Builders of desktop 3D printers and small dispensing machines need a miniature linear guide: a straight rail screwed to a machined bed, and a carriage that carries a tool head along it. The host's belt or screw drives the carriage. It must replace other guides of the common miniature size 9 without changes to the machine.

The tool head must not rock, so no play is allowed. Machines stand indoors, sometimes in humid rooms, among plastic dust and fine chips. Fitters take the carriage off its rail during assembly, and it must not lose pieces when handled with care. It must be possible to regrease it without dismantling. The guide is delivered with removable stops that keep the carriage on the rail. This is a middle-priced product: cost matters, but not ahead of smooth running.

| Item | Target or limit |
|---|---|
| Volume | 50,000 a year |
| Rail | 9 wide, 6.5 high, 300 mm long |
| Rail fixing | 15 M3 socket screws, heads 5.5 x 3 mm below the rail's top, pitch 20 mm, first 10 mm from the end, 1.9 N m |
| Carriage position | 20 mm wide; top 10 ±0.02 mm and underside 2 mm above bed; side 5.5 ±0.025 mm from rail's side |
| Carriage top | Four M3 threads, 3 mm deep, 15 mm across by 16 mm along |
| Carriage length, over everything | At most 45 mm |
| Moving mass | At most 30 g |
| Life | 10,000 km at 400 N |
| Occasional load | 3 kN down, up or sideways without a moment, or 15 N m about any axis |
| Push to move, unloaded | At most 2 N |
| Speed | Up to 2 m/s |
| Temperature | 0 to 70 °C |
| Travel with delivery stops fitted | At least 200 mm |
| Push held by a stop | 25 N |

# The design

### What the loads ask for

The usual life rule for ball guides is 50 km × (rating / load)³. For 10,000 km at 400 N the dynamic rating must be 400 × 200^(1/3) = 2.34 kN. The occasional loads set the static side: 3 kN in any cross direction, or 15 N m. All this must fit in the 8 mm between the carriage's underside and its top, with M3 threads coming down from above.

### Why balls, and why they recirculate

A plain slider is cheaper. To remove play it needs some preload, and 50 N at a friction of 0.15 already drags 7.5 N, against a limit of 2 N. Balls in a cage roll easily, but a cage moves half as far as the carriage. Over 200 mm of travel it would shift 100 mm relative to a carriage that may be only 45 mm long. The balls must therefore return through the carriage in closed circuits.

### Two rows with four contacts

Four rows, two a side, would let each ball touch at two points and slip less. But the M3 holes are drilled 4.5 mm deep, which leaves 3.5 mm above the underside. Two stacked return bores of 1.8 mm need 3.6 mm before any wall. With 1 mm balls four rows could fit, but only two rows carry any one load. Capacity goes with diameter squared and with count: 0.40 × 1.59 = 0.63 of what two rows of 1.588 mm balls carry.

I choose one row a side, with balls of 1.588 mm, a stock size. Their centres lie 4.75 mm from the middle and 4.2 mm above the bed. Each groove is two arcs of 0.84 mm radius, 0.53 of the ball's diameter, so a ball touches at four points at 45 degrees. One diagonal takes downward load and the other lift; a side load presses one row on both diagonals. Balls picked a few microns oversize give the preload. The cost is some extra slip at the contacts.

### How long the steel must be

The body is 29.9 mm long. Its raceways fall away by 0.012 mm over the last 2.5 mm at each end, so balls take up load gradually. That leaves 24.9 mm at full height, or 15 balls a row at a pitch of 1.64 mm.

- 3 kN: 3,000 / (2 × 15 × 0.707) = 141 N a ball.
- Roll, 15 N m: 15,000 / 9.5 / (15 × 0.707) = 149 N a ball.
- Pitch or yaw, 15 N m: about 162 N on the outermost ball, with load rising evenly from the middle.

I take 168 N a ball as the static limit, about 3.9 GPa of contact pressure by estimate. With some help from the balls on the relieved ends, the ratings come to an estimated 2.55 kN dynamic and 4.02 kN static. A 20 mm body would be lighter, but only 9 balls a row would carry fully. Its rating would fall to about (9/15)^(2/3) × 2.55 = 1.8 kN, and its life at 400 N to about 4,600 km.

### The body round the circuits

The return bores lie 3 mm outside the loaded rows, so the turns have a radius of 1.5 mm. This leaves 1.29 mm of steel between groove and bore, and 1.35 mm outside the bore. A 2 mm radius would leave only 0.35 mm outside. Bores of 1.8 mm give the balls 0.21 mm of play.

Lift bends the roof more than a downward load does, because the screws pull outside the ball rows. At 4.02 kN each half sees 2,010 N × (2.75 + 4.08) mm = 13.7 N m. The roof is 2.95 mm thick, so the bending stress is 13,700 / (29.9 × 2.95² / 6) = 316 MPa. Even doubled for the notch at the 0.5 mm corners, it is low against a yield of about 1,900 MPa.

Rail and body are stainless steel 440C at 58 HRC. Ordinary bearing steel is as hard but would rust in a humid room. At this volume both start as drawn profiles, so little metal is cut. Holes are made while the steel is soft; raceways and reference faces are ground after hardening. The body's top has a strip 10.2 mm wide sunk by 0.25 mm, so only two pads need grinding there. The return bores are drilled from both ends, 8.3 diameters each way instead of 16.6.

### Turning the balls round

At 2 m/s the balls travel at 1 m/s. A ball of 0.016 g on a 1.5 mm radius presses outward with only 0.011 N, so plastic turns will do. The end caps and return plates are injection moulded in acetal, which slides well and stands 70 °C.

A closed U-shaped tunnel cannot be moulded in one piece with a simple tool. I split it: the cap holds the outer half, and a 0.8 mm plate carries the inner guides. Both then open straight out of their moulds. A scoop on the cap lifts the balls out of the rail's groove. Two 1.97 mm pins on each cap pass through the plate into 2 mm reamed holes, so the passages line up before the screws are tightened.

Each circuit's centre line is 72.4 mm long. Its 44 balls take 69.9 mm, so they can roll without jamming.

### Keeping the balls in off the rail

The body's groove opens 1.61 mm wide, so it cannot hold a 1.588 mm ball by itself. A 0.4 mm spring wire runs beside each row and narrows the opening to 1.12 mm. On the rail it lies in a slot in the groove's root, 0.1 mm clear of slot and balls. That slot leaves 0.35 mm of steel to the screw recesses, the rail's thinnest place.

### Keeping dirt out and grease in

A nitrile rubber seal, moulded onto a 0.3 mm stainless core, closes each end. Its lip overlaps the rail by 0.05 mm. The screw recesses have 0.1 mm chamfers and the rail's ends 0.2 mm, so the lip rides over both. The end screws bear on the steel, since rubber under their heads would creep and loosen them. Grease enters by a 1.4 mm port at either end and follows channels in the cap to both turns.

### Delivery stops

A soft TPE plug presses into each outermost screw recess. Travel is 280 − 6.3 − 39.9 = 233.8 mm. Moving one plug in by a hole would leave 213.8 mm; moving both would leave 193.8 mm, too little.

### Bought parts

These are 88 balls and four M1.6 x 7 stainless pan head screws with a locking patch. The screws engage 2.8 mm in the body.

### Order of assembly

1. Gauge rail and body, and choose the balls.
2. Lay three greased balls in each turn of both caps; close each cap with its plate.
3. Push one cap onto the body. Feed 19 balls into each raceway and return bore from the open end, then push on the second cap.
4. Spring the wires over the caps. Add seals and screws.
5. Slide the carriage onto the rail, centre the seals and finish tightening.
6. Grease, run in, check height and drag, and press in the plugs.

### Check against the brief

- **Rail, fixing pattern, carriage width and M3 threads:** met, as is the underside at 2 mm. These are the size's common dimensions, so it fits in place of other guides. Screw heads lie 0.5 mm below the rail's top.
- **Height and side tolerances:** to be tested by gauging each guide.
- **Length:** met, 40.4 mm over the seals' pips.
- **Moving mass:** met, about 26 g, of which the body is 23 g.
- **Life:** to be tested. 50 × (2,550/400)³ gives 12,950 km without preload. Load and preload together may reach only 436 N, so the preload's share must be worked out.
- **Occasional loads:** to be tested, above all the rail's 0.35 mm walls under lift, whose stress must be calculated first. Pitch and yaw come closest, at 162 N of 168 N a ball. A side force at the carriage's top acts 5.8 mm above the ball rows: 3 kN there adds 17.4 N m of roll, more than the balls can carry. Each rail screw clamps with about 1,900 / (0.2 × 3) = 3.2 kN, too close to a 3 kN lift to rely on one, as friction varies. In roll, 15 N m on a foot 4.2 mm to each side needs 3.6 kN, so two screws must share it. How far neighbours 20 mm apart do so is to be settled before release. The 3 kN side load needs a shoulder on the bed, which the buyer has yet to confirm.
- **Push, play, speed, temperature, rust and dust:** to be tested.
- **Travel with stops:** met, 233.8 mm.
- **Push on a stop:** to be tested.
- **Regreasing in place:** met.
- **Volume:** the processes suit 50,000 a year.
- **Cost:** not costed.

Three weak spots stay open. About 0.6 N on a wire's middle can free a ball, so careful handling isn't yet shown to keep them all, and a hard drop of the bare carriage may spill some. The wire needs more stiffness, or a support there. Above roughly 110 N a ball, the contact patch reaches the edge of the rail's slot. The occasional loads bring 141 to 162 N, so the slot must be narrowed or its edges relieved. The seals are the only guard, so heavy chips need a cover on the host.

design.py (build123d, millimetres) builds the pieces and their assembly, and ends with product, the parts list, where each made piece names the folder of its shop programs. Its other words: bodies: what moves as one, the first standing still; joins: how the copies of a body hold; joints: a tree, each at 0 in the pose drawn; flexible: thin and springy; stops: copies that meet at the end of a range; order: each copy with the way it comes from, and how far; show: about six seconds of the product at work; stands: false if it is held, hung or bolted down; mounted: what a wall, door or bench holds; part_of: the larger machine; carries: the load of its use; yearly: how many are made in a year; spec: the ratings, loads, sizes and flows of such a product.

FILE: design.py
"""Miniature linear guide, size 9, long carriage. Each piece has its section in XY (y up from the rail's foot) and its length along Z."""
from math import cos, radians, sin

from build123d import *


# Rail: the section and foot of a standard miniature rail 9
RAIL_L, RAIL_W, RAIL_H, RAIL_EDGE, RAIL_LEAD = 300, 9, 6.5, 0.3, 0.2
PITCH, HOLES, HOLE_D, SINK_D = 20, 15, 3.5, 6
SINK_H = 3.5
MOUTH = 0.1  # chamfer at the mouths of holes
SLOT_X, SLOT_W, SLOT_R = 3.35, 0.6, 0.1  # floor, width and corners of the wire's slot

# Ball circuit
BALL_D, BALL_X, BALL_Y = 1.588, 4.75, 4.2  # the loaded row
RACE_R, CONTACT = 0.84, 45  # gothic arch of 0.53 ball diameters
TURN_R, BORE_D = 1.5, 1.8  # U-turn and return bore
ROW_BALLS, ROW_PITCH, TURN_BALLS = 19, 1.64, (90, 155, 25)  # in each straight, and by angle in each turn
TURN_X, BORE_X = BALL_X + TURN_R, BALL_X + 2 * TURN_R
ARCH = (RACE_R - BALL_D / 2) * sin(radians(CONTACT))  # each arc's centre, off the ball's

# Carriage body: the top of a standard miniature block 9, long
BODY_L, BODY_W, TOP, BOTTOM, BODY_EDGE = 29.9, 20, 10, 2, 0.5
STRIP_W, STRIP_DEPTH = 10.2, 0.25
SADDLE_W, SADDLE_TOP, SADDLE_R = 9.4, 6.8, 0.5
MOUNT_ACROSS, MOUNT_ALONG, MOUNT_D = 15, 16, 3
MOUNT_PITCH, MOUNT_TAPPED, MOUNT_DRILLED = 0.5, 3.75, 4.5  # 3 of full thread above a bottoming tap's lead
CROWN, CROWN_L = 0.012, 2.5  # the raceways fall away at each end by more than a ball is squeezed at the dynamic rating
ENTRY = 0.1  # lead-in where the balls enter
CARRIAGE_AT = -74.7  # along the rail, from its middle

# Return plate, end cap, and end seal on its steel core
PLATE_T, CAP_T, CORE_T, SEAL_T = 0.8, 3.1, 0.3, 0.8
CAP_W, CAP_TOP, CAP_BOTTOM, CAP_EDGE, DRAFT = 19.4, 9.6, 2.2, 0.5, 0.5
CAP_GAP = 0.2  # round the rail
GUIDE_R, GUIDE_W = 0.9, 1.55
SCOOP_R, SCOOP_FROM = 0.65, 0.8  # its tip lies outside the balls' path
PIN_X, PIN_Y, PIN_D, PIN_L, PIN_LEAD = 8, 7, 1.97, 2, 0.2
PIN_HOLE, PIN_REAMED, PIN_CORE, PIN_DRILLED = 2, 1.5, 1.7, 2.1
PORT_Y, PORT_D, SEAL_PORT_D, NOTCH_W, NOTCH_DEPTH = 8.2, 1.4, 1.6, 2.2, 0.1
DUCT_Y, DUCT_W, DUCT_DEPTH, DUCT_RING = 7.95, 0.8, 0.5, 1.9  # grease channels
LIP_GROOVE, GROOVE_DEPTH, GROOVE_ANGLE = 0.8, 0.45, 40  # the groove that frees the lip; its rim stands 0.8 off the rail
LIP_T, LIP_ANGLE, LIP_SQUEEZE, TAB_GAP = 0.25, 15, 0.05, 0.05  # the lip leans outward, at this angle to the rail
CORE_WINDOW, CORE_BRIDGE, CORE_CORNER = 10, 7, 0.8
PIP_X, PIP_Y, PIP_D, PIP_H = 8.1, 6.4, 1, 0.25

# End screws: tightened to 0.02 N m on the seal's core, and locked by their patch
SCREW_X, HEAD_D, HEAD_H, HEAD_EDGE, CROSS_L, CROSS_W, SEAT_D = 5, 2.5, 1, 0.3, 1.6, 0.4, 2.6
SCREW_D, SCREW_PITCH, SCREW_L, SCREW_HOLE = 1.6, 0.35, 7, 1.8
SCREW_TAPPED, SCREW_DRILLED = 3.7, 4.3

# Retainer wire: sprung over both caps, and hooked in their outer faces
WIRE_D, BEND_R, LEG, TOE = 0.4, 0.8, 0.2, 1
WIRE_GROOVE, WIRE_SUNK, CATCH = 0.43, 0.5, 0.2  # its seat's width and depth, and the ridge that the toe drops behind
HOOK_FREE = 1  # each leg is bent so many degrees further than it sits, and grips its cap
WIRE_X = BALL_X - BORE_D / 2 - WIRE_D / 2
HOOK_Z = CAP_T - WIRE_SUNK + WIRE_D / 2  # in the cap

# Stop plug
PLUG_D, PLUG_H, PLUG_EDGE = 6.3, 2, 0.5
PLUG_LEAD, PLUG_CORE, BEAD_D, BEAD_R = 0.4, 2.4, 6.5, 0.5

SIDES = (1, -1)
TURN_AT = BODY_L / 2 + PLATE_T  # from the carriage's middle
SEAL_AT = TURN_AT + CAP_T + CORE_T
CARRIAGE_L = 2 * (SEAL_AT + SEAL_T)
PLUG_AT = PITCH * (HOLES - 1) / 2


def pair(x, y, z=0):
    return Locations((x, y, z), (-x, y, z))


def raceways(radius=RACE_R):
    """Both gothic arches of rail and body: what four arcs round each loaded ball have in common."""
    with BuildSketch() as arches:
        with Locations((BALL_X + ARCH, BALL_Y + ARCH)):
            Circle(radius)
        for dx, dy in ((-1, 1), (-1, -1), (1, -1)):
            with Locations((BALL_X + dx * ARCH, BALL_Y + dy * ARCH)):
                Circle(radius, mode=Mode.INTERSECT)
        mirror(about=Plane.YZ)
    return arches.sketch


def wire_slots(inset=0):
    with BuildSketch() as slots, pair(BALL_X, BALL_Y):
        RectangleRounded(2 * (BALL_X - SLOT_X - inset), SLOT_W - 2 * inset, SLOT_R)
    return slots.sketch


def rail_outline(stock=0):
    """stock: left on the faces that are ground."""
    with BuildSketch() as outline:
        with Locations((0, RAIL_H / 2)):
            Rectangle(RAIL_W + 2 * stock, RAIL_H + 2 * stock)
        chamfer(outline.vertices(), RAIL_EDGE + 2 * stock)
    return outline.sketch


def make_rail():
    with BuildPart() as rail:
        extrude(rail_outline(), RAIL_L / 2, both=True)
        chamfer(rail.faces().filter_by(Axis.Z).edges(), RAIL_LEAD)  # lead-in for the seals
        extrude(raceways() + wire_slots(), RAIL_L / 2, both=True, mode=Mode.SUBTRACT)
        for turn in (0, 180):  # lead-in for the balls
            with Locations(Rot(0, turn, 0) * Pos(0, 0, RAIL_L / 2)), pair(BALL_X, BALL_Y):
                CounterSinkHole(BALL_D / 4, BALL_D / 2 + RAIL_LEAD, BALL_D, 90)
        with Locations(Plane.ZX.offset(RAIL_H)), GridLocations(PITCH, 0, HOLES, 1):
            CounterBoreHole(HOLE_D / 2, SINK_D / 2, SINK_H)
            CounterSinkHole(HOLE_D / 2, SINK_D / 2 + MOUTH, counter_sink_angle=90, depth=SINK_H)
    return rail.part


def saddle(stock=0):
    """The room under the carriage body. stock: left on the raceways for grinding."""
    with BuildSketch() as room:
        with Locations((0, SADDLE_TOP)):
            RectangleRounded(SADDLE_W, SADDLE_TOP - BOTTOM + SADDLE_R, SADDLE_R, align=(Align.CENTER, Align.MAX))
        add(raceways(RACE_R - stock))
    return room.sketch


def body_outline(stock=0):
    """stock: left on the pads and sides for grinding."""
    with BuildSketch() as outline:
        with Locations((0, BOTTOM)):
            Rectangle(BODY_W + 2 * stock, TOP + stock - BOTTOM, align=(Align.CENTER, Align.MIN))
        chamfer(outline.vertices().group_by(Axis.Y)[0], BODY_EDGE + stock)
        chamfer(outline.vertices().group_by(Axis.Y)[-1], BODY_EDGE + 2 * stock)
        with Locations((0, TOP + stock)):
            Trapezoid(STRIP_W + 2 * stock, STRIP_DEPTH + stock, 45, align=(Align.CENTER, Align.MIN), rotation=180, mode=Mode.SUBTRACT)
    return outline.sketch


def make_body():
    with BuildPart() as body:
        extrude(body_outline(), BODY_L / 2, both=True)
        for z, relief in ((-BODY_L / 2, CROWN), (CROWN_L - BODY_L / 2, 0), (BODY_L / 2 - CROWN_L, 0), (BODY_L / 2, CROWN)):
            with BuildSketch(Plane.XY.offset(z)):
                add(saddle(-relief))
        loft(ruled=True, mode=Mode.SUBTRACT)
        with Locations(Plane.ZX.offset(TOP)), GridLocations(MOUNT_ALONG, MOUNT_ACROSS, 2, 2):
            CounterSinkHole(MOUNT_D / 2, MOUNT_D / 2 + MOUTH, MOUNT_TAPPED, 90)
            Hole((MOUNT_D - MOUNT_PITCH) / 2, MOUNT_DRILLED)
        for turn in (0, 180):
            with Locations(Rot(0, turn, 0) * Pos(0, 0, BODY_L / 2)):
                with pair(BORE_X, BALL_Y):
                    CounterSinkHole(BORE_D / 2, BORE_D / 2 + ENTRY, BODY_L, 90)
                with pair(BALL_X, BALL_Y):
                    CounterSinkHole(BALL_D / 4, BALL_D / 2 + ENTRY, BALL_D, 90)
                with pair(SCREW_X, PORT_Y):
                    CounterSinkHole(SCREW_D / 2, SCREW_D / 2 + MOUTH, SCREW_TAPPED, 90)
                    Hole((SCREW_D - SCREW_PITCH) / 2, SCREW_DRILLED)
                with pair(PIN_X, PIN_Y):
                    CounterSinkHole(PIN_HOLE / 2, PIN_HOLE / 2 + MOUTH, PIN_REAMED, 90)
                    Hole(PIN_CORE / 2, PIN_DRILLED)
    return body.part


def end_outline():
    """The outline that plate, cap, core and seal share."""
    with BuildSketch() as outline:
        with Locations((0, CAP_BOTTOM)):
            Rectangle(CAP_W, CAP_TOP - CAP_BOTTOM, align=(Align.CENTER, Align.MIN))
        chamfer(outline.vertices(), CAP_EDGE)
    return outline.sketch


def rail_window(gap):
    with BuildSketch() as window:
        Rectangle(RAIL_W, 2 * RAIL_H)
        chamfer(window.vertices(), RAIL_EDGE)
        offset(amount=gap, kind=Kind.INTERSECTION)
    return window.sketch


def make_plate():
    """The guides stand on z = 0, the side of the cap."""
    with BuildPart() as plate:
        with BuildSketch():
            add(end_outline())
            add(rail_window(CAP_GAP), mode=Mode.SUBTRACT)
            with pair(SCREW_X, PORT_Y):
                Circle(SCREW_HOLE / 2, mode=Mode.SUBTRACT)
            with pair(PIN_X, PIN_Y):
                Circle(PIN_HOLE / 2, mode=Mode.SUBTRACT)
        extrude(amount=-PLATE_T)
        for x in (BALL_X, BORE_X):  # the balls' passages
            with Locations(Pos(0, 0, -PLATE_T) * Rot(0, 180, 0)), pair(x, BALL_Y):
                CounterSinkHole(BORE_D / 2, BORE_D / 2 + ENTRY, PLATE_T, 90)
        for side in SIDES:  # inner guides
            with BuildSketch(Plane.XY.shift_origin((side * TURN_X, BALL_Y, 0))):
                Rectangle(GUIDE_R, GUIDE_W, align=(Align.MIN, Align.CENTER))
                with Locations((TURN_R, 0)):
                    Circle(BORE_D / 2, mode=Mode.SUBTRACT)
            revolve(axis=Axis((side * TURN_X, 0, 0), (0, -1, 0)), revolution_arc=180)
    return plate.part


def hook():
    """The middle line of the wire's leg and toe, seen along the rail from the span."""
    with BuildLine() as path:
        leg = Line((BEND_R, 0), (BEND_R + LEG, 0))
        bend = JernArc(leg @ 1, leg % 1, BEND_R, 90)
        PolarLine(bend @ 1, TOE, 90)
    return path.line


def wire_seats():
    """The grooves round the scoops' backs and in the cap's outer face."""
    foot, toe, floor = BALL_X - SCOOP_R, WIRE_X + 2 * BEND_R + LEG, CAP_T - WIRE_SUNK
    with BuildPart() as seats:
        with BuildSketch(Plane((WIRE_X, BALL_Y, CAP_T))):
            trace(hook(), WIRE_GROOVE)
            with Locations((toe - WIRE_X, BEND_R + TOE)):
                Rectangle(WIRE_GROOVE, WIRE_GROOVE, align=(Align.CENTER, Align.MIN))
        extrude(amount=-WIRE_SUNK)
        with BuildSketch(Plane.XZ.offset(-BALL_Y)), Locations((WIRE_X + BEND_R, HOOK_Z - BEND_R)):
            Rectangle(BEND_R, CAP_T - HOOK_Z + BEND_R, align=(Align.MAX, Align.MIN))
            Circle(BEND_R - WIRE_D / 2, mode=Mode.SUBTRACT)
        extrude(amount=WIRE_GROOVE / 2, both=True)
        with BuildSketch(Plane.XZ.offset(-BALL_Y)):  # the hook rides up a ramp and over the ridge
            Polygon((foot, floor), (BALL_X, floor + CATCH), (toe, floor + CATCH), (toe, CAP_T), (foot, CAP_T), align=None)
        extrude(amount=-BEND_R - TOE - WIRE_GROOVE)
        mirror(about=Plane.YZ)
    return seats.part


def cap_blank():
    with BuildPart() as blank:
        extrude(end_outline(), CAP_T, taper=DRAFT)
    return blank.part


def make_cap():
    """The face toward the body is z = 0."""
    with BuildPart() as cap:
        add(cap_blank())
        extrude(rail_window(CAP_GAP), CAP_T, taper=DRAFT, mode=Mode.SUBTRACT)
        with BuildSketch(Plane.XY.offset(SCOOP_FROM)), pair(BALL_X, BALL_Y):  # scoops, whose tips reach into the rail's slots and lie on the wires
            Circle(SCOOP_R)
            Rectangle(BORE_D, WIRE_D)
        extrude(amount=CAP_T - SCOOP_FROM)
        for side in SIDES:  # U-turns
            with BuildSketch(Plane.XY.shift_origin((side * TURN_X, BALL_Y, 0))):
                Rectangle(TURN_R, BORE_D, align=(Align.MIN, Align.CENTER))
                with Locations((TURN_R, 0)):
                    Circle(BORE_D / 2)
            revolve(axis=Axis((side * TURN_X, 0, 0), (0, -1, 0)), revolution_arc=180, mode=Mode.SUBTRACT)
        add(wire_seats(), mode=Mode.SUBTRACT)
        with BuildSketch():  # grease channels from the port, round the screws, to the turns
            with BuildLine():
                Polyline((0, DUCT_Y), (SCREW_X, DUCT_Y), (BORE_X, BALL_Y))
            trace(line_width=DUCT_W)
            with Locations((SCREW_X, DUCT_Y)):
                Circle(DUCT_RING / 2)
            mirror(about=Plane.YZ)
        extrude(amount=DUCT_DEPTH, mode=Mode.SUBTRACT)
        with pair(SCREW_X, PORT_Y):
            Hole(SCREW_HOLE / 2)
        with Locations((0, PORT_Y)):
            Hole(PORT_D / 2)
        with pair(PIN_X, PIN_Y):  # pins that line up cap, plate and body
            Cylinder(PIN_D / 2, PIN_L, align=(Align.CENTER, Align.CENTER, Align.MAX))
        chamfer(cap.edges().group_by(Axis.Z)[0], PIN_LEAD)
    return cap.part


def core_outline():
    with BuildSketch() as outline:
        with BuildSketch(mode=Mode.PRIVATE) as window:
            Rectangle(CORE_WINDOW, 2 * CORE_BRIDGE)
            chamfer(window.vertices(), CORE_CORNER)
        add(end_outline())
        add(window.sketch, mode=Mode.SUBTRACT)
    return outline.sketch


def make_core():
    """The seal's flat steel back, on which the screws bear. The rubber lies on z = 0."""
    with BuildPart() as core:
        extrude(core_outline(), -CORE_T)
        with pair(SCREW_X, PORT_Y):
            Hole(SCREW_HOLE / 2)
        with Locations((0, PORT_Y)):
            Hole(SEAL_PORT_D / 2)
    return core.part


def lip_room(gap):
    """The rail's section, raceways and all, with this gap at the seal's outer face, and widening toward its core."""
    with BuildPart() as room:
        with BuildSketch(Plane.XY.offset(SEAL_T)):
            add(rail_window(gap))
        extrude(amount=-SEAL_T, taper=-LIP_ANGLE)
        with BuildSketch(Plane.XY.offset(SEAL_T)), pair(TURN_X, BALL_Y):
            SlotCenterToCenter(2 * TURN_R, BALL_D - 2 * gap)
        extrude(amount=-SEAL_T, taper=LIP_ANGLE, mode=Mode.SUBTRACT)
    return room.part


def make_seal():
    """The face that is bonded to the core is z = 0."""
    with BuildPart() as seal:
        extrude(end_outline(), SEAL_T)
        with BuildPart(mode=Mode.SUBTRACT):  # the groove behind the lip
            with BuildSketch(Plane.XY.offset(SEAL_T)):
                add(rail_window(LIP_GROOVE))
            extrude(amount=-GROOVE_DEPTH, taper=GROOVE_ANGLE)
            add(lip_room(LIP_T - LIP_SQUEEZE), mode=Mode.SUBTRACT)
        add(lip_room(-LIP_SQUEEZE), mode=Mode.SUBTRACT)
        with BuildSketch(Plane.XY.offset(SEAL_T)):  # tabs that shut the rail's slots
            add(wire_slots(TAB_GAP))
            Rectangle(2 * BALL_X - BALL_D + LIP_T, 2 * RAIL_H, mode=Mode.INTERSECT)
        extrude(amount=-LIP_T)
        with BuildSketch(Plane.XY.offset(SEAL_T)):  # notches round the screw heads and the port, open at the top
            with pair(SCREW_X, PORT_Y + SEAT_D / 2):
                SlotCenterToCenter(SEAT_D, SEAT_D, rotation=90)
            with Locations((0, CAP_TOP)):
                Rectangle(NOTCH_W, 2 * (CAP_TOP - RAIL_H - LIP_T))
        extrude(amount=-NOTCH_DEPTH, mode=Mode.SUBTRACT)
        with pair(SCREW_X, PORT_Y):  # the heads pass through to the core
            Hole(HEAD_D / 2)
        with Locations((0, PORT_Y)):
            Hole(SEAL_PORT_D / 2)
        with pair(PIP_X, PIP_Y, SEAL_T):
            Cone(PIP_D / 2, PIP_D / 2 - PIP_H, PIP_H, align=(Align.CENTER, Align.CENTER, Align.MIN))
    return seal.part


def make_wire():
    """It runs along Z; its legs point to +X and its toes to +Y."""
    end = TURN_AT + HOOK_Z
    with BuildPart() as wire:
        with BuildLine() as path:
            span = Line((0, 0, 0), (0, 0, end - BEND_R))
            TangentArc(span @ 1, (BEND_R, 0, end), tangent=span % 1)
            add(Pos(0, 0, end) * hook())
        with BuildSketch():
            Circle(WIRE_D / 2)
        sweep(path=path.line)
        mirror(about=Plane.XY)
    return wire.part


def make_plug():
    """The rail's top is z = 0; the plug stands on the counterbore's floor."""
    with BuildPart() as plug:
        with Locations((0, 0, -SINK_H)):
            Cylinder(PLUG_D / 2, SINK_H + PLUG_H, align=(Align.CENTER, Align.CENTER, Align.MIN))
        fillet(plug.edges().sort_by(Axis.Z)[-1], PLUG_EDGE)
        chamfer(plug.edges().sort_by(Axis.Z)[0], PLUG_LEAD)
        with Locations((0, 0, -SINK_H / 2)):  # gripping bead
            Torus(BEAD_D / 2 - BEAD_R, BEAD_R)
        with BuildSketch(Plane.XY.offset(-SINK_H)):
            Circle(PLUG_CORE / 2)
        extrude(amount=SINK_H, taper=2 * DRAFT, mode=Mode.SUBTRACT)
    return plug.part


def make_screw():
    with BuildPart() as screw:
        Cylinder(HEAD_D / 2, HEAD_H, align=(Align.CENTER, Align.CENTER, Align.MIN))
        fillet(screw.edges().sort_by(Axis.Z)[-1], HEAD_EDGE)
        Cylinder(SCREW_D / 2, SCREW_L, align=(Align.CENTER, Align.CENTER, Align.MAX))
        for plane in (Plane.XZ, Plane.YZ):
            with BuildSketch(plane), Locations((0, HEAD_H)):
                Trapezoid(CROSS_L, CROSS_L / 2, 55, align=(Align.CENTER, Align.MIN), rotation=180)
            extrude(amount=CROSS_W / 2, both=True, mode=Mode.SUBTRACT)
    return screw.part


def make_ball():
    with BuildPart() as ball:
        Sphere(BALL_D / 2)
    return ball.part


def turn_balls(end):
    """Centres in the turns at one end of the carriage (-1 is the front), in the order of filling."""
    return [(side * (TURN_X - TURN_R * cos(radians(a))), CARRIAGE_AT + end * (TURN_AT + TURN_R * sin(radians(a))), BALL_Y)
            for a in TURN_BALLS for side in SIDES]


ROWS = [(side * x, CARRIAGE_AT + ((ROW_BALLS - 1) / 2 - i) * ROW_PITCH, BALL_Y) for i in range(ROW_BALLS) for x in (BALL_X, BORE_X) for side in SIDES]
BALLS = turn_balls(1) + ROWS + turn_balls(-1)  # in the order of filling, from the back

if __name__ == "__main__":
    plate, cap, core, seal = make_plate(), make_cap(), make_core(), make_seal()
    wire, plug, screw, ball = make_wire(), make_plug(), make_screw(), make_ball()
    lying = Rot(90, 0, 0)
    ends = [Pos(0, CARRIAGE_AT, 0) * Rot(0, 0, turn) * lying for turn in (0, 180)]  # front, back
    assembly = Compound(children=[
        lying * make_rail(),  # Rail-1
        ends[0] * make_body(),  # Carriage body-1
        *[end * Pos(0, 0, TURN_AT) * plate for end in ends],  # Return plate
        *[end * Pos(0, 0, TURN_AT) * cap for end in ends],  # End cap
        *[end * Pos(0, 0, SEAL_AT) * core for end in ends],  # Seal core
        *[end * Pos(0, 0, SEAL_AT) * seal for end in ends],  # End seal
        *[end * Pos(side * SCREW_X, PORT_Y, SEAL_AT) * screw for end in ends for side in SIDES],  # End screw
        *[end * Pos(WIRE_X, BALL_Y, 0) * wire for end in ends],  # Retainer wire
        *[Pos(centre) * ball for centre in BALLS],  # Ball
        *[Pos(0, end * PLUG_AT, RAIL_H) * plug for end in (-1, 1)],  # Stop plug
    ])

REACH = PLUG_AT - PLUG_D / 2 - CARRIAGE_L / 2  # of the carriage's middle, each way
FRONT_STOP, BACK_STOP = -REACH - CARRIAGE_AT, REACH - CARRIAGE_AT
FEED_AT = CARRIAGE_AT - TURN_AT - 0.2  # where the balls drop in, ahead of the open end
DYNAMIC_N, STATIC_N, HAND_N = 2550, 4020, 25  # load ratings, and a push against a plug
FRONT, BACK, UP = [0, -1, 0], [0, 1, 0], [0, 0, 1]
balls = {centre: f"Ball-{n}" for n, centre in enumerate(BALLS, 1)}
carriage = ["Carriage body-1", *balls.values(), *[f"End screw-{n}" for n in (1, 2, 3, 4)],
            *[f"{piece}-{n}" for piece in ("Return plate", "End cap", "Seal core", "End seal", "Retainer wire") for n in (1, 2)]]

product = {
    "name": "Miniature linear guide, size 9, long carriage, 300 mm rail",
    "yearly": 50000,
    "part_of": "3D printer",
    "pieces": {
        "Rail": {"folder": "rail", "material": "stainless steel 440C", "finish": "stainless steel"},
        "Carriage body": {"folder": "carriage_body", "material": "stainless steel 440C", "finish": "stainless steel"},
        "Return plate": {"folder": "return_plate", "material": "acetal (POM)", "finish": "black plastic"},
        "End cap": {"folder": "end_cap", "material": "acetal (POM)", "finish": "black plastic"},
        "Seal core": {"folder": "seal_core", "material": "stainless steel 304", "finish": "blackened steel"},
        "End seal": {"folder": "end_seal", "material": "rubber NBR", "finish": "black rubber"},
        "Retainer wire": {"folder": "retainer_wire", "material": "stainless spring steel 301", "finish": "stainless steel", "flexible": True},
        "Stop plug": {"folder": "stop_plug", "material": "TPE", "finish": "#e8301a plastic"},
        "Ball": {"bought": f"BALL {BALL_D}", "material": "stainless steel 440C", "finish": "stainless steel"},  # picked microns oversize for preload, drawn just touching
        "End screw": {"bought": f"micro pan head screw M{SCREW_D} x {SCREW_L}, cross recess, head {HEAD_D} x {HEAD_H}, with locking patch",
                      "material": "stainless steel 304", "finish": "stainless steel", "grams": 0.1,
                      "threads": [{"male": True, "d": SCREW_D, "pitch": SCREW_PITCH, "from": [0, 0, 0], "to": [0, 0, -SCREW_L]}]},
    },
    "bodies": {"rail": ["Rail-1", "Stop plug-1", "Stop plug-2"], "carriage": carriage},
    "joins": [["Stop plug-1", "Rail-1", "press"], ["Stop plug-2", "Rail-1", "press"],
              ["End seal-1", "Seal core-1", "overmould"], ["End seal-2", "Seal core-2", "overmould"]],
    "joints": [{"name": "travel", "type": "slide", "on": "rail", "moves": "carriage", "at": [0, CARRIAGE_AT, BALL_Y], "axis": BACK,
                "range": [FRONT_STOP, BACK_STOP]}],  # as sold; the plugs come out at installation, and the whole rail is then free
    "stops": [{"joint": "travel", "at": FRONT_STOP, "between": ["End seal-1", "Stop plug-1"]},
              {"joint": "travel", "at": BACK_STOP, "between": ["End seal-2", "Stop plug-2"]}],
    "order": [
        *[{"group": f"seal {n}", "steps": [{"put": [f"Seal core-{n}"]}, {"put": [f"End seal-{n}"], "from": way, "travel": 5}]}
          for n, way in ((1, FRONT), (2, BACK))],  # the rubber is moulded on, and comes with its core as one part
        *[{"group": f"end {n}", "steps": [{"put": [f"End cap-{n}"]}, *[{"put": [balls[c]], "from": way, "travel": 5} for c in turn_balls(end)],
                                          {"put": [f"Return plate-{n}"], "from": way, "travel": 5}]}
          for n, end, way in ((1, -1, BACK), (2, 1, FRONT))],  # each cap is filled lying open, and closed by its plate
        {"group": "carriage", "steps": [  # grease holds the open rows until the wires are sprung on
            {"put": ["Carriage body-1"]},
            {"put": ["@end 2"], "from": BACK, "travel": 10},
            *[{"put": [balls[c] for c in ROWS if c[1] == y], "path": [[0, FEED_AT - y, 0], [0, 0, 10]]} for y in sorted({c[1] for c in ROWS}, reverse=True)],
            {"put": ["@end 1"], "from": FRONT, "travel": 10},
            *[{"put": [f"Retainer wire-{n}"], "path": [[-side * WIRE_X, 0, 0], [0, 0, -10]]} for n, side in enumerate(SIDES, 1)],
            {"put": ["@seal 2"], "from": BACK, "travel": 10},
            {"put": ["End screw-3", "End screw-4"], "from": BACK, "travel": 12},
            {"put": ["@seal 1"], "from": FRONT, "travel": 10},
            {"put": ["End screw-1", "End screw-2"], "from": FRONT, "travel": 12}]},
        {"put": ["Rail-1"]},
        {"put": ["@carriage"], "from": FRONT, "travel": RAIL_L / 2 + CARRIAGE_AT + CARRIAGE_L},  # the seals are centred and their screws finally tightened on the rail
        {"put": ["Stop plug-1", "Stop plug-2"], "from": UP, "travel": 10}],
    "show": [{"move": {"travel": BACK_STOP}, "seconds": 2.5}, {"move": {"travel": FRONT_STOP}, "seconds": 2.5}, {"move": {"travel": 0}, "seconds": 1}],
    "carries": [{"on": ["Carriage body-1"], "newtons": DYNAMIC_N}],
    "stands": False,
    "mounted": ["Rail-1"],
    "spec": {"size": [BODY_W, RAIL_L, TOP], "grams": 145,
             "mates": [["Rail-1", "mini rail 9"], ["Rail-1", "mini rail 9 foot"], ["Carriage body-1", "mini block 9"], ["Carriage body-1", "mini block 9 long top"]],
             "work": [{"drive": "travel", "by": "finger", "out": "travel", "travel": 2 * REACH, "newtons": 2}],  # the most that seals and balls may drag; in use the host's belt drives
             "loads": [{"on": "Carriage body-1", "newtons": STATIC_N, "way": way, "at": [0, CARRIAGE_AT, TOP]} for way in ([0, 0, -1], UP, [1, 0, 0])]
             + [{"on": "Carriage body-1", "newtons": HAND_N, "way": FRONT, "at": [0, CARRIAGE_AT, TOP]}]},
}
